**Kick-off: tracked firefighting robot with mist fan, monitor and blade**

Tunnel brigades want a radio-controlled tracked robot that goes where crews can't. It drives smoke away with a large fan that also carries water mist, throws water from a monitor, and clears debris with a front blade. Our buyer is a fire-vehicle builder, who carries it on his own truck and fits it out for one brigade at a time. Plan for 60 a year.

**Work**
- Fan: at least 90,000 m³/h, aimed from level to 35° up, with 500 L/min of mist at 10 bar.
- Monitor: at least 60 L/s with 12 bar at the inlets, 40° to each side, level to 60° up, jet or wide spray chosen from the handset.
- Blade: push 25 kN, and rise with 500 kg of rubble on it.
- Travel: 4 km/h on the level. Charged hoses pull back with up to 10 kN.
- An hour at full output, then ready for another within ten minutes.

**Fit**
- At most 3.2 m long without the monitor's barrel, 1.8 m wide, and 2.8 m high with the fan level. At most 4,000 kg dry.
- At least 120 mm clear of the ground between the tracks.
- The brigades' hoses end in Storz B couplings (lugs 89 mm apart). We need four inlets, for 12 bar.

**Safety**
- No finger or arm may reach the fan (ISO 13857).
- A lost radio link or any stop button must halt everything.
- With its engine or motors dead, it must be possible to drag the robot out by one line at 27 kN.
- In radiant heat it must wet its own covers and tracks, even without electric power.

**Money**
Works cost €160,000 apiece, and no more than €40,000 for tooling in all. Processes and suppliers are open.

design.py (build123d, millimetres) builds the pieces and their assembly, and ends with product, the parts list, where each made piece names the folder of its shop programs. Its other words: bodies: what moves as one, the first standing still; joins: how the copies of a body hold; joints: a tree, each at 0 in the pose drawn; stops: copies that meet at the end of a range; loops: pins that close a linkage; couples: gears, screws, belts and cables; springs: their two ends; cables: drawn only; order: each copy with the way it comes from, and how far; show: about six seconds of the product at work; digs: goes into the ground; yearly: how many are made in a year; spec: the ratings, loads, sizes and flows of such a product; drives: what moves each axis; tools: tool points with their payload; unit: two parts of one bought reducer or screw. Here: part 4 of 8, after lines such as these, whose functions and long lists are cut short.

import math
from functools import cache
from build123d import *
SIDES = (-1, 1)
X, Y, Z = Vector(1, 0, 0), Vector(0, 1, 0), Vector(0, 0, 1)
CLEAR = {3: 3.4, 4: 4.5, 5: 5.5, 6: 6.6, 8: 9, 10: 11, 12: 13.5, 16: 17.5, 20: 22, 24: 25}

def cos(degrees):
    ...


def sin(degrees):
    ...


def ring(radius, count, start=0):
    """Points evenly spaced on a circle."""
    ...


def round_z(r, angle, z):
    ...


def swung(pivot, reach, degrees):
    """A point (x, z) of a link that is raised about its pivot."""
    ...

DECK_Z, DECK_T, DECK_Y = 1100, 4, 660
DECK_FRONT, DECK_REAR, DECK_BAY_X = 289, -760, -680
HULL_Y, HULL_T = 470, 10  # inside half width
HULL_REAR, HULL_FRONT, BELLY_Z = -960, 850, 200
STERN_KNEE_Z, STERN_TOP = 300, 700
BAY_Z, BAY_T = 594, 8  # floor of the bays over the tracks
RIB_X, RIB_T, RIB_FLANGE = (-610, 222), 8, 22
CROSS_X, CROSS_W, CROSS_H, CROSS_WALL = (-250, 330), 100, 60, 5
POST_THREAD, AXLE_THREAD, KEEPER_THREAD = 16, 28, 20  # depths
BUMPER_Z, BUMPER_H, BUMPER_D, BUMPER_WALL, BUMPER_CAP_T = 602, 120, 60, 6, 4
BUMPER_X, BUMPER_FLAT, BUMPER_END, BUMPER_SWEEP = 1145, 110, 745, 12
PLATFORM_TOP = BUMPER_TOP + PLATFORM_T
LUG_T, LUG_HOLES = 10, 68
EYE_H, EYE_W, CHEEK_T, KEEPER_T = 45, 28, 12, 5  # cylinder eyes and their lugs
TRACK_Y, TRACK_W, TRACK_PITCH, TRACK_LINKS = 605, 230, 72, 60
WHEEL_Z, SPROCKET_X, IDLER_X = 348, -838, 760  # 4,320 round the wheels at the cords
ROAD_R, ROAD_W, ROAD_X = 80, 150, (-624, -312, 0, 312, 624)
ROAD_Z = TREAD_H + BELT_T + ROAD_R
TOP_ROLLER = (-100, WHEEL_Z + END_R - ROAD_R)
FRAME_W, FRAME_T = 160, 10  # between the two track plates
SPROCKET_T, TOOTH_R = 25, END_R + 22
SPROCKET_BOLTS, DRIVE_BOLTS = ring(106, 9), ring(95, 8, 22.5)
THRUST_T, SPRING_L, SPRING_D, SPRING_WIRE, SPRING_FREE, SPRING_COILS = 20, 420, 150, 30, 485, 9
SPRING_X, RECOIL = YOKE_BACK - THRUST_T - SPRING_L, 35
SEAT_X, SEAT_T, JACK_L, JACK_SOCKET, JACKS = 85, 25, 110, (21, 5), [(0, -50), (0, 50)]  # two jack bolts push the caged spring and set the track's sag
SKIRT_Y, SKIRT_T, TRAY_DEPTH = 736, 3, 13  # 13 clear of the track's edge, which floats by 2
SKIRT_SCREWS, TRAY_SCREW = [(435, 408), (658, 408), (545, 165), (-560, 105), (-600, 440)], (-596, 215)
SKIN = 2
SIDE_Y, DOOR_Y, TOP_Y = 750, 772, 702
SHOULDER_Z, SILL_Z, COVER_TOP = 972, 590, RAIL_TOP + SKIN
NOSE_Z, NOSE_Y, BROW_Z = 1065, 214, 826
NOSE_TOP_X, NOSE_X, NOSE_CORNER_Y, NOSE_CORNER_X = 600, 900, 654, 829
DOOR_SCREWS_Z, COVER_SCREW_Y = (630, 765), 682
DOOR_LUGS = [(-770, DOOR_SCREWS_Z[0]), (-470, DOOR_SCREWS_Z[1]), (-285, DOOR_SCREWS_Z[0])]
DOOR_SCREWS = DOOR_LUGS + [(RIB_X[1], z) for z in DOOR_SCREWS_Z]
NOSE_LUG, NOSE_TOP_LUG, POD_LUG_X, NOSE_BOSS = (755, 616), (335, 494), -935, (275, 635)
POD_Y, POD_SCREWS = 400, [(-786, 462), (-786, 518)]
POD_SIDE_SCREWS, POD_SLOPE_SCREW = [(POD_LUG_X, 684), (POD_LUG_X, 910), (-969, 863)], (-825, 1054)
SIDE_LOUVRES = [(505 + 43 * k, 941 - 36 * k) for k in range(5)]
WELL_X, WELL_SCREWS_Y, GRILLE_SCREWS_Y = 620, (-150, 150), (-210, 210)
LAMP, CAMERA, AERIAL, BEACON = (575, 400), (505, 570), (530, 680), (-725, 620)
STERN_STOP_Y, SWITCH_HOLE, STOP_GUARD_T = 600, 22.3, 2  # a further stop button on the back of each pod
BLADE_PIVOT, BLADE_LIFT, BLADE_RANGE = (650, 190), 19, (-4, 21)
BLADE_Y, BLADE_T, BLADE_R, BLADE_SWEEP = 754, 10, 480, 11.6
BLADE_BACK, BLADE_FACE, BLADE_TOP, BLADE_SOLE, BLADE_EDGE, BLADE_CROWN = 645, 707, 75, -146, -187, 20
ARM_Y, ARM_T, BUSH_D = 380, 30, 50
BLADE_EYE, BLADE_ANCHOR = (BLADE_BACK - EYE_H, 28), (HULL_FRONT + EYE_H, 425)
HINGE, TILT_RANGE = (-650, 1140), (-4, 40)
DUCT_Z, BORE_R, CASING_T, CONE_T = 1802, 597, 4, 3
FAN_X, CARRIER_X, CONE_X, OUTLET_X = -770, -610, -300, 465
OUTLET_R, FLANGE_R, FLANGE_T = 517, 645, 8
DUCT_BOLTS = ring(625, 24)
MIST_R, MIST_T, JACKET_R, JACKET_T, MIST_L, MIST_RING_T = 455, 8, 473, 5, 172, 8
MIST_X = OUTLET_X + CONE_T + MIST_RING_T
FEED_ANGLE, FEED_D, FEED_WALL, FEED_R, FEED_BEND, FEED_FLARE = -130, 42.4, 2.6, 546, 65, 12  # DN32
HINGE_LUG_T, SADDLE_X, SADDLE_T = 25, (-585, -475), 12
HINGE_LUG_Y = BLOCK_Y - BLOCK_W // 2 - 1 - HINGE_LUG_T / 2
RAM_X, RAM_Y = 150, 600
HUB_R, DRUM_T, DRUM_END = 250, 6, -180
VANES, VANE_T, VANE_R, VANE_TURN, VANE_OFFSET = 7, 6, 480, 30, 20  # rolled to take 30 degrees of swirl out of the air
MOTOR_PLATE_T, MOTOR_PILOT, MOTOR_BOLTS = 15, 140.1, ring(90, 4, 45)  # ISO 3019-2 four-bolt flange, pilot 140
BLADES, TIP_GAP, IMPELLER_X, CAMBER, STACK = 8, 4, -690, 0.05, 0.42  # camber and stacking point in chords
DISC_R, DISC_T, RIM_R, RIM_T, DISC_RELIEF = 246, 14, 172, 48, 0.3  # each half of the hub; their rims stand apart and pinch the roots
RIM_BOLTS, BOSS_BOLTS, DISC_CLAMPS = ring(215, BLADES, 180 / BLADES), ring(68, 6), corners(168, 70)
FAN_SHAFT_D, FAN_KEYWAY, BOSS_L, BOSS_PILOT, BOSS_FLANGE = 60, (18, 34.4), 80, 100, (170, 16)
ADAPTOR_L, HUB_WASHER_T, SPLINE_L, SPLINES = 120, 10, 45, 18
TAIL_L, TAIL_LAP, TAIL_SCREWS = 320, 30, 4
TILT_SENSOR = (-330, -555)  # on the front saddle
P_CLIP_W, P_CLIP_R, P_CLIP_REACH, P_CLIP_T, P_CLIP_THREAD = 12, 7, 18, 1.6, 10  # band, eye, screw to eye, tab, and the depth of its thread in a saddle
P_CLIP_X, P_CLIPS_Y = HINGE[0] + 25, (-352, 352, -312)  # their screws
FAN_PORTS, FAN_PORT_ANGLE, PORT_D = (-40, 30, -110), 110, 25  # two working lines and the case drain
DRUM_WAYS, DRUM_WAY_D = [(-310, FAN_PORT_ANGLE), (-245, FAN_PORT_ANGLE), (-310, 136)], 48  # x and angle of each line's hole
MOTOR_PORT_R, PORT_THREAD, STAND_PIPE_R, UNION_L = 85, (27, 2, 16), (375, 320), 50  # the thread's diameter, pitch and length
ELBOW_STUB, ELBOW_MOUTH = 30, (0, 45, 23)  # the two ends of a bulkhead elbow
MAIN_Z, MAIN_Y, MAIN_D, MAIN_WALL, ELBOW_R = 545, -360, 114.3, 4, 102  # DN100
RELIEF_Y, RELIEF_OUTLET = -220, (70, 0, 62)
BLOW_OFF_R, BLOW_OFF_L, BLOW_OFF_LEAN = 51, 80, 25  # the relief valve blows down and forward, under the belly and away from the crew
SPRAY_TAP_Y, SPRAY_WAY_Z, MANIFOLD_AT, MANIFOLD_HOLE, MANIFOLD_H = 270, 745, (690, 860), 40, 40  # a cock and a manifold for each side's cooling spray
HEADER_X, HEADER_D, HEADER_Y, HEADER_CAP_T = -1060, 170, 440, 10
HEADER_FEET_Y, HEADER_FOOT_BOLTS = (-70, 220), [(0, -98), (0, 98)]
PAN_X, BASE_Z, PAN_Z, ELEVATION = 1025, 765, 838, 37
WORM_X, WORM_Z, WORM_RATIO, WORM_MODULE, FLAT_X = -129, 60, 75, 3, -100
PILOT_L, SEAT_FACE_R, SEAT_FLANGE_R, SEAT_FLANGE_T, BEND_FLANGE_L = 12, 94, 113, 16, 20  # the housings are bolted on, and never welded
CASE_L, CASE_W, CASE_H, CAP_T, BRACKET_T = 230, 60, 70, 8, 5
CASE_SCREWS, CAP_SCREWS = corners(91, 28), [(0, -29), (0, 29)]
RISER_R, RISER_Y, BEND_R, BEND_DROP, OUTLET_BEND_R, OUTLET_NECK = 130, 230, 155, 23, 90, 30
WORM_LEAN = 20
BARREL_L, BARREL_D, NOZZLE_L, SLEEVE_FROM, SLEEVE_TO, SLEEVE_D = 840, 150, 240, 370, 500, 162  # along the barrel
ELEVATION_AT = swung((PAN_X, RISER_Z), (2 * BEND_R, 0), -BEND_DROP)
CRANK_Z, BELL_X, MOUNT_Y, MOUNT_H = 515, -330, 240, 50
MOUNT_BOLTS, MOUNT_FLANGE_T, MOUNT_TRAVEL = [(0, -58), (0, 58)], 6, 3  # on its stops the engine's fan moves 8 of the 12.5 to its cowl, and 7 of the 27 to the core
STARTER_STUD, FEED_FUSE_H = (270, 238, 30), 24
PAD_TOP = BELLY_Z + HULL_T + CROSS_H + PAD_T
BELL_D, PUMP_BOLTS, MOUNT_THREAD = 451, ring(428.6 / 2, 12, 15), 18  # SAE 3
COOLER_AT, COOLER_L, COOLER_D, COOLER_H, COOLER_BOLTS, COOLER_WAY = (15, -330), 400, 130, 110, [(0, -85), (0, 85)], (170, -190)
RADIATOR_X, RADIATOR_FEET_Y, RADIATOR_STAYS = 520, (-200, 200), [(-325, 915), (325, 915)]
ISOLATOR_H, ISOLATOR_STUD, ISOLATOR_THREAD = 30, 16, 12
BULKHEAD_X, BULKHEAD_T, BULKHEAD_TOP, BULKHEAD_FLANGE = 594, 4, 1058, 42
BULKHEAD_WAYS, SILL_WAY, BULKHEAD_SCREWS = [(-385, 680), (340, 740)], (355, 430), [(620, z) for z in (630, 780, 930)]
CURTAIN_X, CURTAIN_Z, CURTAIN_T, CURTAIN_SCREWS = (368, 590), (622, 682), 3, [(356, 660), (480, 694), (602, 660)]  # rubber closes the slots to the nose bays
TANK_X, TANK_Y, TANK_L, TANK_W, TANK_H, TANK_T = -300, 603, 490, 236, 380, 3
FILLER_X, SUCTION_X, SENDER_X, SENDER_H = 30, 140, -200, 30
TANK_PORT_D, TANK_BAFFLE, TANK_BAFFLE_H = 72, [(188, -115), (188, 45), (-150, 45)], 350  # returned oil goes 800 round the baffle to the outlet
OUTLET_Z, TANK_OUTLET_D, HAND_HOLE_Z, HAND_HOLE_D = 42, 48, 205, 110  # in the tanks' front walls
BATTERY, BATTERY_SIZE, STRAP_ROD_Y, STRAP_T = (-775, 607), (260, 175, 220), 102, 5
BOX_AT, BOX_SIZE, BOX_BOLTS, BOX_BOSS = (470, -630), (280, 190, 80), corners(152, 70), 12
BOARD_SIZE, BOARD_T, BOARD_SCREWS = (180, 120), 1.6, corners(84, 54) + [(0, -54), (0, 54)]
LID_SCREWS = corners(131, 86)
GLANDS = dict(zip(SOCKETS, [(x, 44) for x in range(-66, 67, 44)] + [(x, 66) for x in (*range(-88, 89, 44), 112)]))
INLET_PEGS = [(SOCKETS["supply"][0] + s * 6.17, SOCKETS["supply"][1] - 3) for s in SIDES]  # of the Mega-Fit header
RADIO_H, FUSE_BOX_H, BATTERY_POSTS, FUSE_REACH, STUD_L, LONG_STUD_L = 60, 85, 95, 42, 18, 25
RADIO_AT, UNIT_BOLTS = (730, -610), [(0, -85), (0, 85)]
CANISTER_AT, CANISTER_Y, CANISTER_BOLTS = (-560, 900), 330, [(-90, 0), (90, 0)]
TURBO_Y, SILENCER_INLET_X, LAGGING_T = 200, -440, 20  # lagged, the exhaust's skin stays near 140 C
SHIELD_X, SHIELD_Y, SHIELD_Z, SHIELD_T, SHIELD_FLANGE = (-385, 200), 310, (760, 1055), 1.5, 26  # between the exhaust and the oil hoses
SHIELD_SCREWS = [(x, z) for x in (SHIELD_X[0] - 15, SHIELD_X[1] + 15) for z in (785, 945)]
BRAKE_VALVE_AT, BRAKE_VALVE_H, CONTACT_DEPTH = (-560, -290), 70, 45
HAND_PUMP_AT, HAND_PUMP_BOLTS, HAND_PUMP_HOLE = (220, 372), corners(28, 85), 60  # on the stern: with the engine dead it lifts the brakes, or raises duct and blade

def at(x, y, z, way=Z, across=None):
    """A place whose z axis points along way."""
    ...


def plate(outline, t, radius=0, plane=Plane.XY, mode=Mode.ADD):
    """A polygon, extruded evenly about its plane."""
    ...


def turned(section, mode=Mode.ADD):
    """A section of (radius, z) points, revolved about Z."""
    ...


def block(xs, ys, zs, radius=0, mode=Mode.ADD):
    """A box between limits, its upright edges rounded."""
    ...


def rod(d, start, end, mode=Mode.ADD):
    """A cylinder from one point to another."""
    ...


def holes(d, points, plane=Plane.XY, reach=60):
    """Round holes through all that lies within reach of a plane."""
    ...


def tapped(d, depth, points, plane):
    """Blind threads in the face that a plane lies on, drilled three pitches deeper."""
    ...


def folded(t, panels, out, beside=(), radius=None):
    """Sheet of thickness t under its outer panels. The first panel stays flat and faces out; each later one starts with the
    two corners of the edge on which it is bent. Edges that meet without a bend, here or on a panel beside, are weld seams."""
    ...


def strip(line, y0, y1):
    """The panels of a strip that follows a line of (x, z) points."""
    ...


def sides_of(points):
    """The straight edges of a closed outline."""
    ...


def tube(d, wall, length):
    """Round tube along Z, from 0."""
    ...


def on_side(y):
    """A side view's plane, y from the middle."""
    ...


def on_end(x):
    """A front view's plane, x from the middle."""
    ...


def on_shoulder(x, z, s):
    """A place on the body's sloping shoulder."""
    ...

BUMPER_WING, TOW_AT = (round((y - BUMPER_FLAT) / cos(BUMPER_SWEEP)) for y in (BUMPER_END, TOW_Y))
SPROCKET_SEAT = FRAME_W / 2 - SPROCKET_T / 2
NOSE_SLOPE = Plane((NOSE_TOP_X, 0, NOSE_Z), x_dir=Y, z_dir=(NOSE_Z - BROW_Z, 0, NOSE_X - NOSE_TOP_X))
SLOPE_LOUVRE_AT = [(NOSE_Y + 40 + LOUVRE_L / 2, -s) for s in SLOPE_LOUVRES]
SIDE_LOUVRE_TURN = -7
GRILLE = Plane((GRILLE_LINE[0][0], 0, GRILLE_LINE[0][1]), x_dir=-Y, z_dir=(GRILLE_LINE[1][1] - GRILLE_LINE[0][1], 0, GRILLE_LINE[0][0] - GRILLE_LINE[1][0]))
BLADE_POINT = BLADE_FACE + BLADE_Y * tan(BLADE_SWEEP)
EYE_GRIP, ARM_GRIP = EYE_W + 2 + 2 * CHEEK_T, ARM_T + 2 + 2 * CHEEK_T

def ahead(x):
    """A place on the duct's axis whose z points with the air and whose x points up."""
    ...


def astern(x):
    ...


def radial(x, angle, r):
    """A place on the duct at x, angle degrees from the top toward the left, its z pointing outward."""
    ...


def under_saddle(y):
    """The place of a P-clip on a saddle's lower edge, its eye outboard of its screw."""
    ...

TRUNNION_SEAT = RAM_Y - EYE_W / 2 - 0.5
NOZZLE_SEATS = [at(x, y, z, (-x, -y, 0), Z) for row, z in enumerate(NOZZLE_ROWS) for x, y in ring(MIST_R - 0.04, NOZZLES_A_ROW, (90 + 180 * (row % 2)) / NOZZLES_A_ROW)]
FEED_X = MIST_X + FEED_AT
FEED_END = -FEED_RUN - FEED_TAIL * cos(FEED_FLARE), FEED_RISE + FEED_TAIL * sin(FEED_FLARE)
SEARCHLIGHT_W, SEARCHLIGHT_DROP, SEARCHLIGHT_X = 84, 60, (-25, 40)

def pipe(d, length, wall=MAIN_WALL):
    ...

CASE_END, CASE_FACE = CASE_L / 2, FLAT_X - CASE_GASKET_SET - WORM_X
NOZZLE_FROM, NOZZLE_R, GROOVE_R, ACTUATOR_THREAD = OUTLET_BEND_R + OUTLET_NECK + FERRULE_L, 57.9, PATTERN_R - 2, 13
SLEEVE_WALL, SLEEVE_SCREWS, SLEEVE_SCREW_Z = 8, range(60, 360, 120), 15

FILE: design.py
def make_return_filter():  # all returning oil passes it and leaves below the level; its element lifts out through the deck's notch
    bowl = TANK_PORT_D / 2 - 1
    with BuildPart() as part:
        turned([(0, 70 - TANK_H), (20, 70 - TANK_H), (20, -230), (bowl, -220), (bowl, 0), (50, 0), (50, 4), (40, 4), (40, 58), (43, 58), (43, 72), (0, 72)])
        hexagon(24, 84)
        for s in SIDES:
            rod(35, (s * 20, 0, 32), (s * 20, 45, 32))
    return part.part


def make_tank_outlet():  # the oil tank's floods the pumps; the fuel tank's is capped and drains water
    """From the tank's wall along Z; the hose goes on at +X, the drain plug is at -X."""
    with BuildPart() as part:
        rod(TANK_OUTLET_D + 8, (0, 0, 0), (0, 0, 8))
        block((-32, 32), (-30, 30), (8, 68), 6)
        rod(50, (0, 0, 38), (50, 0, 38))
        with BuildSketch(Plane((-32, 0, 38), z_dir=-X)):
            RegularPolygon(13.5, 6, major_radius=False)
        extrude(amount=10)
    return part.part


def make_hand_hole():
    r = HAND_HOLE_D / 2
    with BuildPart() as part:
        turned([(r, 0), (r + 4, 0), (r + 4, 8), (r + 10, 8), (r + 10, 24), (0, 24), (0, 18), (r, 18)])
        block((-40, 40), (-5, 5), (24, 32), 4)
    return part.part


def make_level_sender():
    with BuildPart() as part:
        turned([(0, 20 - TANK_H), (14, 20 - TANK_H), (14, 0), (26, 0), (26, 12), (20, 12), (20, SENDER_H), (0, SENDER_H)])
    return part.part

def make_heat_shield():
    (rear, front), (low, high), wall = SHIELD_X, SHIELD_Z, HULL_Y - SHIELD_T
    line = [(rear - SHIELD_FLANGE, wall), (rear, wall), (rear, SHIELD_Y), (front, SHIELD_Y), (front, wall), (front + SHIELD_FLANGE, wall)]
    panels = [[(x, y, z) for x, z, y in panel] for panel in strip(line, low, high)]
    with BuildPart() as part:
        folded(SHIELD_T, [*panels[2:], panels[1][::-1], panels[0][::-1]], -Y)
        plate([(355, 785), (455, 785), (455, 1030), (355, 1030)], 10, 30, on_end(front), Mode.SUBTRACT)  # the return hoses come in here
        holes(CLEAR[6], SHIELD_SCREWS, on_side(HULL_Y), 5)
    return part.part


def make_battery_tray():
    x, y = (size / 2 + SKIN + 0.3 for size in BATTERY_SIZE[:2])
    floor = [Vector(*corner) for corner in ((-x, -y), (x, -y), (x, y), (-x, y))]
    with BuildPart() as part:
        folded(SKIN, [floor] + [[a, b, b + Z * 25, a + Z * 25] for a, b in sides_of(floor)], -Z)
    return part.part


def make_battery_strap():
    with BuildPart() as part:
        block((-20, 20), (-STRAP_ROD_Y - 14, STRAP_ROD_Y + 14), (0, STRAP_T), 6)
        holes(CLEAR[8], [(0, s * STRAP_ROD_Y) for s in SIDES])
    return part.part


def make_controller_board():
    with BuildPart() as part:
        block((-BOARD_SIZE[0] / 2, BOARD_SIZE[0] / 2), (-BOARD_SIZE[1] / 2, BOARD_SIZE[1] / 2), (0, BOARD_T))
        holes(3.2, BOARD_SCREWS)
        holes(3, INLET_PEGS)
    return part.part


# ================================================================ Bought units, drawn by their outsides
FOOT_T = 15


def make_engine():
    """From the face of its SAE 3 housing, on the crankshaft."""
    foot = PAD_TOP + MOUNT_H - CRANK_Z
    with BuildPart() as part:
        rod(BELL_D, (0, 0, 0), (100, 0, 0))  # flywheel housing
        block((100, 670), (-135, 135), (-120, 260), 20)  # crankcase
        block((150, 590), (-115, 115), (-232, -120), 30)  # sump
        block((115, 650), (-110, 110), (260, 390), 15)  # head
        block((130, 630), (-85, 85), (390, 470), 30)  # rocker cover
        rod(80, (160, -140, 335), (600, -140, 335))  # inlet manifold
        rod(70, (180, 150, 300), (600, 150, 300))  # exhaust manifold
        for x in (220, 335, 450, 565):
            rod(50, (x, 100, 300), (x, 150, 300))
        for x in (250, 350):
            rod(150, (x, TURBO_Y, 385), (x + 60, TURBO_Y, 385))  # turbocharger
        rod(70, (215, TURBO_Y, 385), (440, TURBO_Y, 385))
        rod(140, (500, 200, 120), (670, 200, 120))  # alternator
        rod(110, (100, 178, 30), (330, 178, 30))  # starter
        rod(50, (120, 178, 105), (240, 178, 105))  # its solenoid
        rod(24, Vector(STARTER_STUD) - Y * 10, STARTER_STUD)  # its supply stud
        rod(10, STARTER_STUD, Vector(STARTER_STUD) + Y * FEED_FUSE_H)
        block((500, 620), (-165, -135), (110, 230), 5)  # engine controller
        for x in (300, 420):
            rod(96, (x, -178, 20), (x, -178, 190))  # filters
        block((670, 695), (-125, 125), (-100, 300), 10)  # timing case
        rod(170, (695, 0, 0), (730, 0, 0))  # crank pulley
        rod(130, (695, 0, 190), (790, 0, 190))  # fan hub
        for k in range(7):
            with Locations(at(772, 0, 190, X) * Rot(0, 0, 360 * k / 7) * Pos(150, 0, 0) * Rot(25, 0, 0)):
                Box(200, 90, 5)
        for x in CROSS_X:
            block((x - BELL_X - 35, x - BELL_X + 35), (-MOUNT_Y - 35, MOUNT_Y + 35), (foot, foot + FOOT_T), 10)
            block((x - BELL_X - 10, x - BELL_X + 10), (-180, 180), (foot, -60))
        holes(CLEAR[12], [(x - BELL_X, s * MOUNT_Y) for x in CROSS_X for s in SIDES], Plane.XY.offset(foot), FOOT_T)
        tapped(10, 18, PUMP_BOLTS, Plane((0, 0, 0), x_dir=Y, z_dir=-X))
    return part.part


def make_engine_mount():  # its rubber and the rebound plate inside the cup are not drawn
    """The core is captive in a steel cup: its neck, its top washer and its rebound plate meet the cup's rim after the same travel."""
    rim = MOUNT_H - 5 - MOUNT_TRAVEL
    with BuildPart() as part:
        block((-40, 40), (-74, 74), (0, MOUNT_FLANGE_T), 20)
        turned([(0, 0), (39, 0), (39, rim - 4), (35, rim), (16 + MOUNT_TRAVEL, rim), (16 + MOUNT_TRAVEL, rim - 5), (16, rim - 5), (16, MOUNT_H - 5), (35, MOUNT_H - 5), (35, MOUNT_H), (0, MOUNT_H)])
        holes(CLEAR[12], MOUNT_BOLTS)
        tapped(12, MOUNT_THREAD, [(0, 0)], Plane.XY.offset(MOUNT_H))
    return part.part


def make_feed_fuse():
    with BuildPart() as part:
        block((-15, 55), (-15, 15), (0, FEED_FUSE_H), 4)
        holes(10, [(0, 0)])
    return part.part


PUMP_STAGES = [(20, 215, 105), (225, 330, 85), (340, 445, 85), (455, 520, 55)]  # fan, two travel, gear pump: from, to, half width
FAN_PUMP_PORTS, FAN_PUMP_PORT_Z = [(-480, -130), (-410, -130), (-522, -130)], 525


def make_pump_stack():
    with BuildPart() as part:
        rod(BELL_D, (0, 0, 0), (0, 0, 20))
        rod(100, (0, 0, 20), (0, 0, 500))
        for z0, z1, half in PUMP_STAGES:
            block((-half, half), (-half, half), (z0, z1), 25)
            if half > 60:  # swash control with its two coils
                block((half, half + 45), (-35, 35), (z0 + 20, z1 - 20), 5)
                rod(36, (half + 24, -80, (z0 + z1) / 2), (half + 24, 80, (z0 + z1) / 2))
        block((-30, FAN_PUMP_PORT_Z - CRANK_Z), (-152, -100), (55, 210), 5)  # the fan circuit's port block
        rod(90, (50, 0, 490), (185, 0, 490))  # spin-on filter for the charge oil
        holes(CLEAR[10], PUMP_BOLTS)
    return part.part


RADIATOR_H = 830


def make_radiator():  # it stands on two isolators, and two more hold its top to the bulkhead
    lug, floor = BULKHEAD_X - ISOLATOR_H - RADIATOR_X, BELLY_Z + HULL_T
    with BuildPart() as part:
        block((-30, 70), (-290, 290), (150, RADIATOR_H), 8)
        for k in range(3):
            block((64, 71), (-270 + 185 * k, -100 + 185 * k), (210, RADIATOR_H - 60), mode=Mode.SUBTRACT)
        with Locations(at(-30, 0, CRANK_Z + 190 - BELLY_Z - HULL_T, -X)):
            add(pipe(540, 60, 4))  # fan cowl
        for y in RADIATOR_FEET_Y:
            block((-25, 30), (y - 40, y + 40), (ISOLATOR_H, 150))
            block((-25, 30), (y - 30, y + 30), (ISOLATOR_H + 10, 150), mode=Mode.SUBTRACT)
        holes(CLEAR[10], [(0, y) for y in RADIATOR_FEET_Y])
        for y, z in RADIATOR_STAYS:
            block((lug - 10, lug), (y - 40, y + 40), (z - floor - 25, z - floor + 25))
            holes(CLEAR[10], [(y, z - floor)], on_end(lug))
    return part.part


def make_isolator():
    with BuildPart() as part:
        turned([(0, -ISOLATOR_STUD), (5, -ISOLATOR_STUD), (5, 0), (25, 0), (25, ISOLATOR_H), (0, ISOLATOR_H)])
        tapped(10, ISOLATOR_THREAD, [(0, 0)], Plane.XY.offset(ISOLATOR_H))
    return part.part


def make_water_cooler():  # fire water takes the engine's heat while the fan runs
    with BuildPart() as part:
        rod(COOLER_D, (-COOLER_L / 2, 0, COOLER_H), (COOLER_L / 2, 0, COOLER_H))
        fillet(part.edges().filter_by(GeomType.CIRCLE), 6)
        block((-100, 100), (-102, 102), (0, 10), 10)
        for s in SIDES:
            block((s * 70, s * 90), (-40, 40), (10, COOLER_H - 40))
        holes(CLEAR[10], COOLER_BOLTS, reach=12)
    return part.part


def canister(d, length, tail):
    """A drum along X on a foot that bolts to the hull's side; z points inward from that side."""
    off = HULL_Y - CANISTER_Y
    with BuildPart() as part:
        rod(d, (-length / 2, 0, off), (length / 2, 0, off))
        fillet(part.edges().filter_by(GeomType.CIRCLE), 20)
        rod(66, (-tail, 0, off), (length / 2 + 8, 0, off))
        block((-115, 115), (-30, 30), (0, 10), 8)
        block((-50, 50), (-20, 20), (10, off - d / 2 + 10))
        holes(CLEAR[10], CANISTER_BOLTS, reach=12)
    return part.part


def make_silencer():  # its inlet lies in line with the turbocharger
    x, z = SILENCER_INLET_X - CANISTER_AT[0], HULL_Y - TURBO_Y
    with BuildPart() as part:
        add(canister(190, 300, 360))
        rod(66, (x, 0, z), (x - 90, 0, z))
        rod(60, (x - 55, 0, z), (x - 55, 0, HULL_Y - CANISTER_Y))
    return part.part


def make_lagging():  # wound round the silencer, its inlet and its tail pipe as far as the grille
    x, z, off = SILENCER_INLET_X - CANISTER_AT[0], HULL_Y - TURBO_Y, HULL_Y - CANISTER_Y
    with BuildPart() as part:
        rod(190 + 2 * LAGGING_T, (-150 - LAGGING_T, 0, off), (150 + LAGGING_T, 0, off))
        fillet(part.edges().filter_by(GeomType.CIRCLE), 20 + LAGGING_T)
        rod(66 + 2 * LAGGING_T, (-360, 0, off), (0, 0, off))
        rod(66 + 2 * LAGGING_T, (x, 0, z), (x - 90 - LAGGING_T, 0, z))
        rod(60 + 2 * LAGGING_T, (x, 0, z), (x + 90, 0, z), Mode.SUBTRACT)  # the lagged pipe from the turbocharger comes in here
        split(bisect_by=Plane(CANISTERS[1].inverse() * GRILLE.offset(-6).location), keep=Keep.BOTTOM)
        add(make_silencer(), mode=Mode.SUBTRACT)
    return part.part


def make_air_cleaner():
    return canister(190, 300, 180)


def make_valve_block():
    with BuildPart() as part:
        block((-165, 165), (-84, 84), (0, 10), 6)
        block((-115, 115), (-55, 55), (10, 100), 4)
        for x in (-80, -25, 30):
            block((x - 22, x + 22), (-35, 35), (100, 150), 3)
            rod(40, (x, -100, 126), (x, 100, 126))
        rod(60, (85, 0, 100), (85, 0, 250))  # pressure filter
        holes(CLEAR[6], BOX_BOLTS, reach=12)
    return part.part


def spline(top, play=0, mode=Mode.ADD):
    """DIN 5480 W40 x 2, down from a height; its flanks are straight."""
    tooth = ((17.8, -0.38), (19.8, -0.15), (19.8, 0.15), (17.8, 0.38))
    outline = [ring(r + play, 1, 360 * (k + turn) / SPLINES)[0] for k in range(SPLINES) for r, turn in tooth]
    plate(outline, SPLINE_L, plane=Plane.XY.offset(top - SPLINE_L / 2), mode=mode)


def make_fan_motor_shaft():
    with BuildPart() as part:
        rod(45, (0, 0, -12), (0, 0, 60))
        spline(-12)
    return part.part


MOTOR_X = CARRIER_X + 10 + MOTOR_PLATE_T
MOTOR_PORTS = [at(*round_z(MOTOR_PORT_R, -angle, x - MOTOR_X - ADAPTOR_L), round_z(1, -angle, 0), Z) for x, angle in DRUM_WAYS[:2]]


def make_fan_motor():
    """Piston motor with an ISO 3019-2 flange that faces -Z."""
    with BuildPart() as part:
        block((-82.5, 82.5), (-82.5, 82.5), (0, 20), 16)
        turned([(0, -12), (70, -12), (70, 20), (66, 20), (66, 70), (71, 100), (71, 250), (0, 250)])
        with Locations(Rot(0, 0, -FAN_PORT_ANGLE) * Pos(0, 0, 130)):  # both working ports lie on this pad
            Box(MOTOR_PORT_R, 42, 120, align=(Align.MIN, Align.CENTER, Align.MIN))
        for port in MOTOR_PORTS:
            holes(PORT_THREAD[0], [(0, 0)], Plane(port), PORT_THREAD[2] + 3)
        holes(CLEAR[12], MOTOR_BOLTS, reach=21)
        rod(45.2, (0, 0, -12), (0, 0, 60.5), Mode.SUBTRACT)
    return part.part


BOSS_X = IMPELLER_X + DISC_T + BOSS_FLANGE[1] - BOSS_L
ADAPTOR_THREAD, SHAFT_THREAD = 24, 36


def make_fan_bearing():
    """Overhung-load adaptor between motor plate and motor: its taper roller bearings take the impeller's weight, thrust and gyroscopic moment."""
    nose = BOSS_X + BOSS_L + 10 - MOTOR_X
    with BuildPart() as part:
        turned([(0, nose), (69, nose), (70, nose + 1), (70, 0), (78, 0), (78, ADAPTOR_L), (0, ADAPTOR_L)])
        for z, s in ((0, -1), (ADAPTOR_L, 1)):
            block((-82.5, 82.5), (-82.5, 82.5), (z, z - s * 35), 16)
            tapped(12, ADAPTOR_THREAD, MOTOR_BOLTS, Plane((0, 0, z), x_dir=X, z_dir=Z * s))
        holes(MOTOR_PILOT, [(0, 0)], Plane.XY.offset(ADAPTOR_L), 13)
        rod(75.2, (0, 0, nose), (0, 0, ADAPTOR_L), Mode.SUBTRACT)
    return part.part


def make_fan_shaft():
    end, shoulder, r, key = BOSS_X + 1 - MOTOR_X, BOSS_X + BOSS_L - MOTOR_X, FAN_SHAFT_D / 2 - 0.005, FAN_KEYWAY[0] / 2 - 0.01
    with BuildPart() as part:
        turned([(0, ADAPTOR_L - 12.5), (37.5, ADAPTOR_L - 12.5), (37.5, shoulder), (r, shoulder), (r, end + 1), (r - 1, end), (0, end)])
        block((r - 7, r + 4), (-key, key), (end + 4, shoulder - 5))  # its key
        spline(ADAPTOR_L - 12.5, 0.08, Mode.SUBTRACT)
        tapped(16, SHAFT_THREAD, [(0, 0)], Plane((0, 0, end), z_dir=-Z))
    return part.part


def make_mist_nozzle():
    with BuildPart() as part:
        with BuildSketch():
            RegularPolygon(6.5, 6, major_radius=False)
        extrude(amount=5)
        turned([(0, -MIST_T), (5, -MIST_T), (5, 5), (4, 11), (0, 11)])
        holes(1.5, [(0, 0)])
    return part.part


def make_bulkhead_elbow():
    with BuildPart() as part:
        rod(24.8, (0, 0, -ELBOW_STUB), (0, 0, 0))
        block((-30, 30), (-20, 20), (0, 5), 8)  # weld flange
        block((-17, 17), (-17, 17), (5, 40), 4)
        rod(26, (0, 0, ELBOW_MOUTH[2]), ELBOW_MOUTH)
    return part.part


def eye():
    rod(60, (0, -EYE_W / 2, 0), (0, EYE_W / 2, 0))


def cylinder_barrel(outside, bore, rod_d, length, room, valve_z):
    """From its eye along +Z, with a holding valve on -X."""
    with BuildPart() as part:
        eye()
        block((-20, 20), (-EYE_W / 2, EYE_W / 2), (15, 36))
        turned([(0, 35), (outside / 2 - 6, 35), (outside / 2, 41), (outside / 2, length - 3), (outside / 2 - 3, length), (rod_d / 2 + 0.05, length), (rod_d / 2 + 0.05, room[1]),
                (bore / 2, room[1]), (bore / 2, room[0]), (0, room[0])])
        block((3 - outside / 2, -outside / 2 - 38), (-24, 24), (valve_z, valve_z + 90), 4)
        holes(30, [(0, 0)], Plane.XZ)
    return part.part


def cylinder_rod(bore, steps, length):
    """From its eye along -Z to the far face of its piston."""
    with BuildPart() as part:
        eye()
        last = steps[-1][0]
        turned([(0, -22), (EYE_W / 2, -22), (EYE_W / 2, -36), *steps, (last, 35 - length), (bore / 2 - 0.05, 35 - length), (bore / 2 - 0.05, -length), (0, -length)])
        holes(30, [(0, 0)], Plane.XZ)
    return part.part


RAM_FOOT = (RAM_X, BAY_Z + EYE_H)
RAM_REACH = (RAM_X - HINGE[0], DUCT_Z - HINGE[1])
RAM_L, RAM_SHORT, RAM_LONG = (math.dist(RAM_FOOT, swung(HINGE, RAM_REACH, a)) for a in (0, *TILT_RANGE))
LIFT_SHORT, LIFT_L, LIFT_LONG = (math.dist(BLADE_ANCHOR, swung(BLADE_PIVOT, BLADE_EYE, a)) for a in (BLADE_RANGE[1], BLADE_LIFT, BLADE_RANGE[0]))
CYLINDER_FLOOR, TILT_VALVE_Z, TILT_GLAND_Z = 50, 560, 680


def make_tilt_barrel():
    with BuildPart() as part:
        add(cylinder_barrel(80, 63, 50, 767, (CYLINDER_FLOOR, CYLINDER_FLOOR + 36 + RAM_LONG - RAM_SHORT), TILT_VALVE_Z))
        turned([(38.5, TILT_GLAND_Z), (41, TILT_GLAND_Z - 2.5), (41, TILT_GLAND_Z + 2.5)], Mode.SUBTRACT)  # the seam of its screwed gland
    return part.part


def make_tilt_rod():
    return cylinder_rod(63, [(18, -36), (18, -190), (28, -190), (28, -198), (25, -198)], RAM_SHORT - CYLINDER_FLOOR - 0.5)  # its collar backs the sleeve


def make_rod_sleeve():
    with BuildPart() as part:
        turned([(25, -305), (29, -305), (31, -302), (31, -201), (28, -198), (25, -198)])
    return part.part


def make_lift_barrel():
    return cylinder_barrel(95, 80, 40, 255, (CYLINDER_FLOOR, CYLINDER_FLOOR + 36 + LIFT_LONG - LIFT_SHORT), 110)


def make_lift_rod():
    return cylinder_rod(80, [(20, -36)], LIFT_SHORT - CYLINDER_FLOOR - 0.5)


def stud(length=STUD_L):
    """The hollow M12 stud by which a fitting is held."""
    rod(12, (0, 0, -length), (0, 0, 0))


LAMP_CENTRE, LAMP_R = (95, 0, 76), 57


def make_lamp():
    x, _, z = LAMP_CENTRE
    with BuildPart() as part:
        stud()
        block((-20, 50), (-20, 20), (0, 6), 6)
        block((25, 50), (-12, 12), (6, 40), 3)
        with Locations(at(x, 0, z, X)):
            add(Solid.revolve(Face(Wire.make_polygon([(r, 0, h) for r, h in [(0, -78), (28, -76), (48, -58), (LAMP_R, -32), (LAMP_R, 0), (LAMP_R - 7, 0), (LAMP_R - 7, -14), (0, -14)]])), 360, Axis.Z))
        for off in (-26, 0, 26):  # wire guard
            half = math.sqrt((LAMP_R - 2) ** 2 - off ** 2)
            block((x - 2, x + 2), (off - 1.5, off + 1.5), (z - half, z + half))
            block((x - 2, x + 2), (-half, half), (z + off - 1.5, z + off + 1.5))
    return part.part


def make_lamp_lens():
    x, _, z = LAMP_CENTRE
    with BuildPart() as part:
        rod(2 * LAMP_R - 14, (x - 14, 0, z), (x - 4, 0, z))
    return part.part


def searchlight_face(half, rear, front, mode=Mode.ADD):
    plate([(y, z - SEARCHLIGHT_DROP) for y, z in ((-half, -half), (half, -half), (half, half), (-half, half))], front - rear, half / 5, on_end((rear + front) / 2), mode)


def make_searchlight():
    """It hangs from its hood at z = 0 and shines along +X."""
    half, (rear, front) = SEARCHLIGHT_W / 2, SEARCHLIGHT_X
    with BuildPart() as part:
        searchlight_face(half, rear, front)
        searchlight_face(half - 6, front - 6, front, Mode.SUBTRACT)
        rod(26, (0, 0, 0), (0, 0, -SEARCHLIGHT_DROP))
        tapped(8, POST_THREAD, [(0, 0)], Plane.XY)
    return part.part


def make_searchlight_lens():
    with BuildPart() as part:
        searchlight_face(SEARCHLIGHT_W / 2 - 6, SEARCHLIGHT_X[1] - 6, SEARCHLIGHT_X[1] - 2)
    return part.part


def make_camera():
    with BuildPart() as part:
        stud()
        turned([(0, 0), (50, 0), (50, 14), (44, 18), (44, 52), (48, 55), (48, 205), (0, 205)])
        fillet(part.edges().sort_by(Axis.Z)[-1], 30)
        rod(44, (40, 0, 140), (60, 0, 140), Mode.SUBTRACT)
    return part.part


def make_aerial():
    with BuildPart() as part:
        stud()
        turned([(0, 0), (13, 0), (13, 10), (7, 16), (7, 110), (2.5, 125), (2.5, 450), (6, 456), (6, 484), (2, 490), (2, 900), (0, 900)])  # a loading coil halfway up
    return part.part


BEACON_FOOT = 68


def make_beacon_base():
    with BuildPart() as part:
        stud()
        turned([(0, 0), (30, 0), (30, 8), (12, 14), (12, 42), (40, 52), (40, BEACON_FOOT), (0, BEACON_FOOT)])
    return part.part


def make_beacon_dome():
    with BuildPart() as part:
        turned([(0, BEACON_FOOT), (39, BEACON_FOOT), (36, 174), (0, 174)])
        fillet(part.edges().sort_by(Axis.Z)[-1], 18)
    return part.part


def make_display():
    with BuildPart() as part:
        block((-56, 56), (-44, 44), (0, 8), 6)
        block((-44, 44), (-30, 30), (7, 8), mode=Mode.SUBTRACT)
        block((-47.8, 47.8), (-35.8, 35.8), (-18, 0))
        for s in SIDES:  # spring catches
            block((s * 47, s * 48.6), (-10, 10), (-SKIN, -8))
    return part.part


def panel_switch():
    turned([(0, -19), (11, -19), (11, 0), (16, 0), (16, 8), (0, 8)])


def make_stop_button():
    with BuildPart() as part:
        panel_switch()
        turned([(0, 8), (9, 8), (9, 18), (20, 18), (20, 26), (14, 31), (0, 32)])
    return part.part


def make_stop_guard():  # stands 2 over the mushroom, so that a wall can't press it
    with BuildPart() as part:
        turned([(SWITCH_HOLE / 2, 0), (30, 0), (35, 36), (32, 36), (27, STOP_GUARD_T), (SWITCH_HOLE / 2, STOP_GUARD_T)])
    return part.part


def make_key_switch():
    with BuildPart() as part:
        panel_switch()
        block((-3, 3), (-14, 14), (8, 28), 2)
    return part.part


def make_contact_block():  # clips onto a switch's bush, behind its nut
    with BuildPart() as part:
        block((-15, 15), (-21, 21), (-8, -SKIN - CONTACT_DEPTH), 2)
        holes(22, [(0, 0)], reach=19)
    return part.part


def make_battery():
    length, width, height = BATTERY_SIZE
    with BuildPart() as part:
        block((-length / 2, length / 2), (-width / 2, width / 2), (SKIN, height), 8)
        fillet(part.edges().group_by(Axis.Z)[0], 3)
        for s in SIDES:
            rod(18, (s * BATTERY_POSTS, 0, height), (s * BATTERY_POSTS, 0, height + 18))
    return part.part


def make_battery_fuse():
    with BuildPart() as part:
        block((-FUSE_REACH - 11, 15), (-15, 15), (2, 18), 4)
        holes(18, [(0, 0)])
    return part.part


BOX_WALL = 4


def make_control_box():
    (length, width, height), (a, b) = BOX_SIZE, BOX_BOLTS[-1]
    with BuildPart() as part:
        block((-length / 2, length / 2), (-width / 2, width / 2), (0, height), 10)
        block((-a - 12, a + 12), (-b - 12, b + 12), (0, 5), 8)
        block((BOX_WALL - length / 2, length / 2 - BOX_WALL), (BOX_WALL - width / 2, width / 2 - BOX_WALL), (BOX_WALL, height), 6, Mode.SUBTRACT)
        for points, d, top in ((LID_SCREWS, 14, height), (BOARD_SCREWS, 7, BOX_BOSS + BOX_WALL)):
            for x, y in points:
                rod(d, (x, y, BOX_WALL), (x, y, top))
        tapped(4, 12, LID_SCREWS, Plane.XY.offset(height))
        tapped(3, 8, BOARD_SCREWS, Plane.XY.offset(BOX_BOSS + BOX_WALL))
        holes(CLEAR[6], BOX_BOLTS, reach=6)
        holes(16, GLANDS.values(), on_side(width / 2), BOX_WALL + 1)
    return part.part


def make_control_lid():
    with BuildPart() as part:
        block((-BOX_SIZE[0] / 2, BOX_SIZE[0] / 2), (-BOX_SIZE[1] / 2, BOX_SIZE[1] / 2), (0, BOX_WALL), 10)
        holes(CLEAR[4], LID_SCREWS)
    return part.part


def make_gland():
    with BuildPart() as part:
        with BuildSketch():
            RegularPolygon(9.5, 6, major_radius=False)
        extrude(amount=3.5)
        turned([(0, -8), (8, -8), (8, 0), (7.6, 0), (7.6, 5.5), (10.6, 5.5), (10.6, 19), (7.6, 25), (0, 25)])
        holes(10, [(0, 0)])
    return part.part


def grommet(hole, t):
    """Rubber edge guard in a hole through a plate that lies under z = 0."""
    r = hole / 2
    with BuildPart() as part:
        turned([(r - 4, 2), (r + 3, 2), (r + 3, 0), (r, 0), (r, -t), (r + 1, -t), (r - 1, -t - 3), (r - 4, -t - 3)])
    return part.part


def p_clip(d):
    """A rubber-lined clip, closed on a lead that runs along X; its screw stands on the origin."""
    half = P_CLIP_W / 2
    with BuildPart() as part:
        block((-half, half), (-half, P_CLIP_REACH), (0, P_CLIP_T), 2)
        rod(2 * P_CLIP_R, (-half, P_CLIP_REACH, P_CLIP_R), (half, P_CLIP_REACH, P_CLIP_R))
        holes(d, [(P_CLIP_REACH, P_CLIP_R)], on_end(0))
        holes(CLEAR[5], [(0, 0)])
    return part.part


def flanged_unit(length, width, height):
    with BuildPart() as part:
        block((-length / 2, length / 2), (-UNIT_BOLTS[1][1] - 12, UNIT_BOLTS[1][1] + 12), (0, 5), 8)
        block((-length / 2, length / 2), (-width / 2, width / 2), (5, height), 8)
        holes(CLEAR[6], UNIT_BOLTS, reach=6)
    return part.part


def make_radio():
    return flanged_unit(110, 140, RADIO_H)


def make_fuse_box():
    return flanged_unit(110, 140, FUSE_BOX_H)


def make_brake_valve():
    return flanged_unit(80, 120, BRAKE_VALVE_H)


def make_hand_pump():  # its ports are in its back, and a crowbar fits its socket
    with BuildPart() as part:
        block((-42, 42), (-98, 98), (0, 10), 8)
        block((-36, 36), (-68, 68), (10, 75), 8)
        rod(32, (0, 0, 75), (0, 0, 160))
        rod(22, (0, 0, 90), (0, 0, 160), Mode.SUBTRACT)
        rod(28, (0, -46, 75), (0, -46, 85))  # selector
        block((-22, 22), (-50, -42), (85, 103), 2)
        holes(CLEAR[8], HAND_PUMP_BOLTS, reach=12)
    return part.part


def make_inclinometer():
    with BuildPart() as part:
        stud(LONG_STUD_L)
        block((-22, 22), (-22, 22), (0, 26), 5)
    return part.part


# ================================================================ Standard parts
def shank(d, length):
    return [(0, -length), (d / 2 - 0.6, -length), (d / 2, 0.6 - length), (d / 2, 0)]


def socket(across, top, depth):
    with BuildSketch(Plane.XY.offset(top)) as sketch:
        RegularPolygon(across / 2, 6, major_radius=False)
    extrude(sketch.sketch, -depth, mode=Mode.SUBTRACT)


def cap_screw(d, length):
    head, key = {3: (5.5, 2.5), 4: (7, 3), 5: (8.5, 4), 6: (10, 5), 8: (13, 6), 10: (16, 8), 12: (18, 10), 16: (24, 14)}[d]
    with BuildPart() as part:
        turned([*shank(d, length), (head / 2, 0), (head / 2, 0.9 * d), (head / 2 - 0.09 * d, d), (0, d)])
        socket(key, d, 0.55 * d)
    return part.part


def button_screw(d, length):
    head, key = {6: (10.5, 4), 8: (14, 5)}[d]
    with BuildPart() as part:
        turned([*shank(d, length), (head / 2, 0), (head / 2, 0.083 * d), (0.45 * head, 0.22 * d), (0.2 * head, 0.55 * d), (0, 0.55 * d)])
        socket(key, 0.55 * d, 0.33 * d)
    return part.part


def set_screw(d, length):
    with BuildPart() as part:
        turned([*shank(d, length), (0, 0)])
        socket(d / 2, 0, 0.6 * d)
    return part.part


def hexagon(across, height):
    with BuildSketch() as sketch:
        RegularPolygon(across / 2, 6, major_radius=False)
    extrude(sketch.sketch, height)


def hex_bolt(d, length):
    with BuildPart() as part:
        hexagon(*{8: (13, 5.3), 10: (16, 6.4), 12: (18, 7.5), 16: (24, 10), 20: (30, 12.5)}[d])
        turned([*shank(d, length), (0, 0)])
    return part.part


def nut(d, across, height):
    with BuildPart() as part:
        hexagon(across, height)
        holes(d, [(0, 0)])
    return part.part


def make_deck_nut():
    with BuildPart() as part:
        turned([(3, 0), (9.5, 0), (9.5, 1.2), (4, 1.2), (4, 7.5), (3, 7.5)])
    return part.part


def threaded_rod(d, length):
    with BuildPart() as part:
        turned([*shank(d, length), (0, 0)])
    return part.part


def bearing_ring(size, outer):
    bore, outside, width = size
    step = bore + 0.32 * (outside - bore)
    with BuildPart() as part:
        tube(outside, (outside - step) / 2 - 0.1, width) if outer else tube(step, (step - bore) / 2, width)
    return part.part


def washer(bore, outside, t):
    with BuildPart() as part:
        tube(outside, (outside - bore) / 2, t)
    return part.part


def dowel(d, length):
    with BuildPart() as part:
        rod(d, (0, 0, 0), (0, 0, length))
        chamfer(part.edges().filter_by(GeomType.CIRCLE), d / 10)
    return part.part


def lip_seal(shaft, outside, width):
    """A rotary shaft seal to DIN 3760, its closed face up."""
    r, rim = shaft / 2, outside / 2
    with BuildPart() as part:
        turned([(rim - 2, 0), (rim, 0), (rim, width), (r + 1, width), (r, 0.4 * width), (r, 0.25 * width), (r + 2.5, 0.25 * width), (r + 2.5, width - 2), (rim - 2, width - 2)])
    return part.part


# ================================================================ Places
def placed(piece, places):
    return [place * piece for place in places]


def across(x, y, z, s):
    """A place on side s whose z points outward."""
    return at(x, s * y, z, Y * s, X)


def along(a, b):
    """The place of a cylinder's eye at a, its z pointing toward b; a and b are (x, z)."""
    way = Vector(b[0] - a[0], 0, b[1] - a[1]).normalized()
    return at(a[0], 0, a[1], way, Y.cross(way))


def wing_of_bumper(s):
    return at(BUMPER_X, s * BUMPER_FLAT, BUMPER_Z, (-sin(BUMPER_SWEEP), s * cos(BUMPER_SWEEP), 0), (cos(BUMPER_SWEEP), s * sin(BUMPER_SWEEP), 0)) * Pos(-BUMPER_D / 2, 0, 0)


def mouldboard(s):
    back = (-cos(BLADE_SWEEP), -s * sin(BLADE_SWEEP), 0)
    return BLADE * at(BLADE_POINT, 0, BLADE_CROWN, (-sin(BLADE_SWEEP), s * cos(BLADE_SWEEP), 0), back) * Pos(-BLADE_R, 0, 0)


FLIP = Rot(180, 0, 0)
FRAME_IN, FRAME_OUT = TRACK_Y - FRAME_W / 2, TRACK_Y + FRAME_W / 2
WHEELS = [across(x, TRACK_Y, z, s) for s in SIDES for x, z in [*((x, ROAD_Z) for x in ROAD_X), TOP_ROLLER]]
IDLERS = [across(IDLER_X, TRACK_Y, WHEEL_Z, s) for s in SIDES]
DRIVES = [across(SPROCKET_X, FRAME_IN, WHEEL_Z, s) for s in SIDES]
ENDS = (Location(), FLIP)
BLADE = Pos(BLADE_PIVOT[0], 0, BLADE_PIVOT[1]) * Rot(0, -BLADE_LIFT, 0)
LIFT_EYE = swung(BLADE_PIVOT, BLADE_EYE, BLADE_LIFT)
EYES = [across(RAM_X, RAM_Y, RAM_FOOT[1], s) for s in SIDES] + [across(x, 0, z, 1) for x, z in (BLADE_ANCHOR, LIFT_EYE)]
ARM_PIVOTS = [across(BLADE_PIVOT[0], ARM_Y, BLADE_PIVOT[1], s) * FLIP for s in SIDES]
HINGE_PINS = [across(HINGE[0], HINGE_LUG_Y + HINGE_LUG_T / 2, HINGE[1], s) for s in SIDES]
TRUNNIONS = [across(RAM_X, TRUNNION_SEAT, DUCT_Z, s) for s in SIDES]
KEEPERS = ([idler * end * Pos(0, 0, FRAME_W / 2 + FRAME_T + 0.5) for idler in IDLERS for end in ENDS] + [e * FLIP * Pos(0, 0, EYE_GRIP / 2) for e in EYES]
           + [p * FLIP * Pos(0, 0, ARM_GRIP / 2) for p in ARM_PIVOTS] + [p * FLIP * Pos(0, 0, HINGE_LUG_T) for p in HINGE_PINS] + [t * Pos(0, 0, EYE_W + 1) for t in TRUNNIONS])
TANKS = [Pos(TANK_X, s * TANK_Y, BAY_Z) for s in SIDES]
TANK_PORTS = [tank * Pos(SUCTION_X, 0, TANK_H) * Rot(0, 0, turn) for tank, turn in zip(TANKS, (0, 180))]
TANK_OUTLETS = [tank * at(TANK_L / 2, 0, OUTLET_Z, X, -Y * s) for tank, s in zip(TANKS, SIDES)]
SENDERS, BRAKE_VALVE = [tank * Pos(SENDER_X, 0, TANK_H) for tank in TANKS], Pos(*BRAKE_VALVE_AT, BELLY_Z + HULL_T)
STRAP_RODS = [(BATTERY[0], s * BATTERY[1] + e * STRAP_ROD_Y) for s in SIDES for e in SIDES]
BOX = Pos(*BOX_AT, BAY_Z)
CANISTERS = [across(CANISTER_AT[0], HULL_Y, CANISTER_AT[1], s) * FLIP for s in SIDES]
LOUVRES = ([Plane(NOSE_SLOPE.from_local_coords((s * y, v)), x_dir=Y, z_dir=NOSE_SLOPE.z_dir).location for s in SIDES for y, v in SLOPE_LOUVRE_AT]
           + [at(x, s * SIDE_Y, z, Y * s, -X * s) * Rot(0, 0, -s * SIDE_LOUVRE_TURN) for s in SIDES for x, z in SIDE_LOUVRES])
FITTINGS = ([Pos(x, s * y, NOSE_Z) for x, y in (LAMP, AERIAL) for s in SIDES] + [Pos(*CAMERA, NOSE_Z)], [Pos(BEACON[0], s * BEACON[1], DECK_Z) for s in SIDES])

BEND_WAY, BARREL_WAY = Vector(cos(BEND_DROP), 0, -sin(BEND_DROP)), Vector(cos(ELEVATION), 0, sin(ELEVATION))

SWIVELS = [Pos(PAN_X, 0, PAN_Z), at(ELEVATION_AT[0], RISER_Y, ELEVATION_AT[1], -Y, (-sin(WORM_LEAN), 0, -cos(WORM_LEAN)))]
WORMS = [swivel * at(WORM_X, 0, WORM_Z, way, X) for swivel, way in zip(SWIVELS, (Y, -Y))]
BARREL = at(ELEVATION_AT[0], 0, ELEVATION_AT[1], BARREL_WAY, BARREL_WAY.cross(Y))  # x points up from the barrel
CASE_BACK = CASE_FACE - CASE_W
TILT_SENSOR_AT = at(SADDLE_X[1] - SADDLE_T / 2, TILT_SENSOR[0], DUCT_Z + TILT_SENSOR[1], -X)
SADDLES = [at(x, 0, DUCT_Z, X) for x in SADDLE_X]
P_CLIPS = [[Pos(P_CLIP_X, y, DECK_Z) * Rot(0, 0, 180 * (y < 0)), *(saddle * under_saddle(y) for saddle in SADDLES)] for y in P_CLIPS_Y]
BRACKET_X, BEND_Y = PAN_X + WORM_X + CASE_BACK, RISER_Y + BEND_FLANGE_L

PLUG_SEATS = [wing_of_bumper(s) * at(BUMPER_D / 2, 0, TOW_AT, X) for s in SIDES]
AXLE_SEATS = [wheel * FLIP * Pos(0, 0, FRAME_W / 2 + FRAME_T) for wheel in WHEELS]
JACK_SEATS = [at(SPRING_X - THRUST_T + JACK_SOCKET[1] - JACK_L, s * TRACK_Y, WHEEL_Z + z, -X) for s in SIDES for _, z in JACKS]
DRIVE_SEATS = [drive * FLIP * Pos(x, y, FRAME_T) for drive in DRIVES for x, y in DRIVE_BOLTS]
SPROCKET_SEATS = [drive * Pos(x, y, SPROCKET_SEAT + SPROCKET_T) for drive in DRIVES for x, y in SPROCKET_BOLTS]
TRAY_SEATS = [across(TRAY_SCREW[0], SKIRT_Y - SKIRT_T - TRAY_DEPTH, TRAY_SCREW[1], s) for s in SIDES]
SKIRT_SEATS = [across(x, SKIRT_Y, z, s) for s in SIDES for x, z in SKIRT_SCREWS] + TRAY_SEATS
CANISTER_SEATS = [place * Pos(x, y, 10) for place in CANISTERS for x, y in CANISTER_BOLTS]
NOSE_SEATS = [place for s in SIDES for place in [*(across(NOSE_LUG[0], SIDE_Y, NOSE_LUG[1] + z, s) for z in (0, LUG_HOLES)), at(NOSE_X, s * NOSE_BOSS[0], NOSE_BOSS[1], X),
                                                  *(Pos(NOSE_TOP_LUG[0], s * (NOSE_TOP_LUG[1] + y), NOSE_Z) for y in (0, LUG_HOLES))]]
WELL_SEATS = [place for y in WELL_SCREWS_Y for place in (at(DECK_FRONT + SKIN, y, NOSE_Z + 16, X), Pos(HULL_FRONT + 20, y, PLATFORM_TOP + SKIN))]
POD_SEATS = [place for s in SIDES for place in [*(Pos(x, s * y, COVER_TOP) for x, y in POD_SCREWS), *(across(x, SIDE_Y, z, s) for x, z in POD_SIDE_SCREWS), on_shoulder(*POD_SLOPE_SCREW, s)]]
GRILLE_SEATS = [place for y in GRILLE_SCREWS_Y for place in (Pos(DECK_BAY_X + 22, y, DECK_Z + SKIN), at(HULL_REAR - SKIN, y + 100, STERN_TOP - 20, -X))]
SIDE_SEATS = [place for s in SIDES for place in [*(Pos(x, s * COVER_SCREW_Y, COVER_TOP) for x in RIB_X), *(across(x, DOOR_Y, z, s) for x, z in DOOR_SCREWS)]]
DOOR_LUG_SEATS = [Pos(x, 0, BAY_Z) * Rot(0, 0, 180 * (s < 0)) for s in SIDES for x, _ in DOOR_LUGS]
DUCT_SEATS, INLET_SEATS = ([place * Pos(x, y) for x, y in DUCT_BOLTS] for place in (astern(CARRIER_X - FLANGE_T), ahead(FAN_X + FLANGE_T)))
DECK_NUTS = [seat * FLIP * Pos(0, 0, SKIN + DECK_T) for seat in WELL_SEATS[::2] + GRILLE_SEATS[::2]]
HEADER_FEET = [at(HULL_REAR, y, MAIN_Z, -X) for y in HEADER_FEET_Y]
COOLER, FEED = Pos(*COOLER_AT, BELLY_Z + HULL_T), radial(FEED_X, FEED_ANGLE, JACKET_R + JACKET_T)
FEED_UNION = FEED * at(FEED_END[0], 0, FEED_END[1], (-cos(FEED_FLARE), 0, sin(FEED_FLARE)), Y)
TAIL_SEATS = [radial(DRUM_END - TAIL_LAP / 2, 360 * (k + 0.5) / TAIL_SCREWS, HUB_R + 0.2 + SKIN) for k in range(TAIL_SCREWS)]
DRUM_GROMMETS = [radial(x, angle, HUB_R) for x, angle in DRUM_WAYS]
MIST_SEATS = [ahead(MIST_X) * seat for seat in NOZZLE_SEATS]
CAP_SEATS = [worm * end * Pos(x, y, CASE_END + CAP_T) for worm in WORMS for end in ENDS for x, y in CAP_SCREWS]
SLEEVE_SEATS = [BARREL * at(*round_z(GROOVE_R + 16, a, SLEEVE_FROM + SLEEVE_SCREW_Z), round_z(1, a, 0), Z) for a in SLEEVE_SCREWS]
GUIDE_VANES = [Pos(CARRIER_X + 18, 0, DUCT_Z) * Rot(360 * (k + 0.25) / VANES, 0, 0) * at(VANE_R * sin(VANE_TURN), VANE_R - VANE_OFFSET, 0, Z, -Y) for k in range(VANES)]
# The fan turns clockwise as seen from the inlet; each blade's hollow face looks toward the outlet
FAN_BLADES = [Pos(IMPELLER_X, 0, DUCT_Z) * Rot(360 * k / BLADES, 0, 0) for k in range(BLADES)]
IMPELLER, WASHER_12 = astern(IMPELLER_X), (13, 24, 2.5)
RIM_SEATS, RIM_NUTS = ([IMPELLER * end * Pos(x, y, RIM_T) for x, y in RIM_BOLTS] for end in ENDS)
BOSS_SEATS = [IMPELLER * Pos(x, y, DISC_T) for x, y in BOSS_BOLTS]
MOUNTS = [Pos(x, s * MOUNT_Y, PAD_TOP) for x in CROSS_X for s in SIDES]
ISOLATORS = [Pos(RADIATOR_X, y, BELLY_Z + HULL_T) for y in RADIATOR_FEET_Y] + [at(BULKHEAD_X, y, z, -X) for y, z in RADIATOR_STAYS]
BULKHEAD_SCREW_SEATS = [across(x, HULL_Y - BULKHEAD_T, z, s) * FLIP for s in SIDES for x, z in BULKHEAD_SCREWS]
CURTAIN_SEATS = [across(x, HULL_Y + HULL_T + CURTAIN_T, z, s) for s in SIDES for x, z in CURTAIN_SCREWS]
RELIEF = at(HEADER_X, RELIEF_Y, MAIN_Z - HEADER_D / 2, -Z, Y)
BLOW_OFF_WAY = Vector(sin(BLOW_OFF_LEAN), 0, -cos(BLOW_OFF_LEAN))
RELIEF_ELBOW = at(*(RELIEF * Pos(RELIEF_OUTLET)).position, Y, BLOW_OFF_WAY)
SPRAY_COCKS = [Pos(HEADER_X, s * SPRAY_TAP_Y, MAIN_Z + HEADER_D / 2) for s in SIDES]
MANIFOLDS = [at(RIB_X[1] + RIB_FLANGE + RIB_T, s * MANIFOLD_AT[0], MANIFOLD_AT[1], X) for s in SIDES]
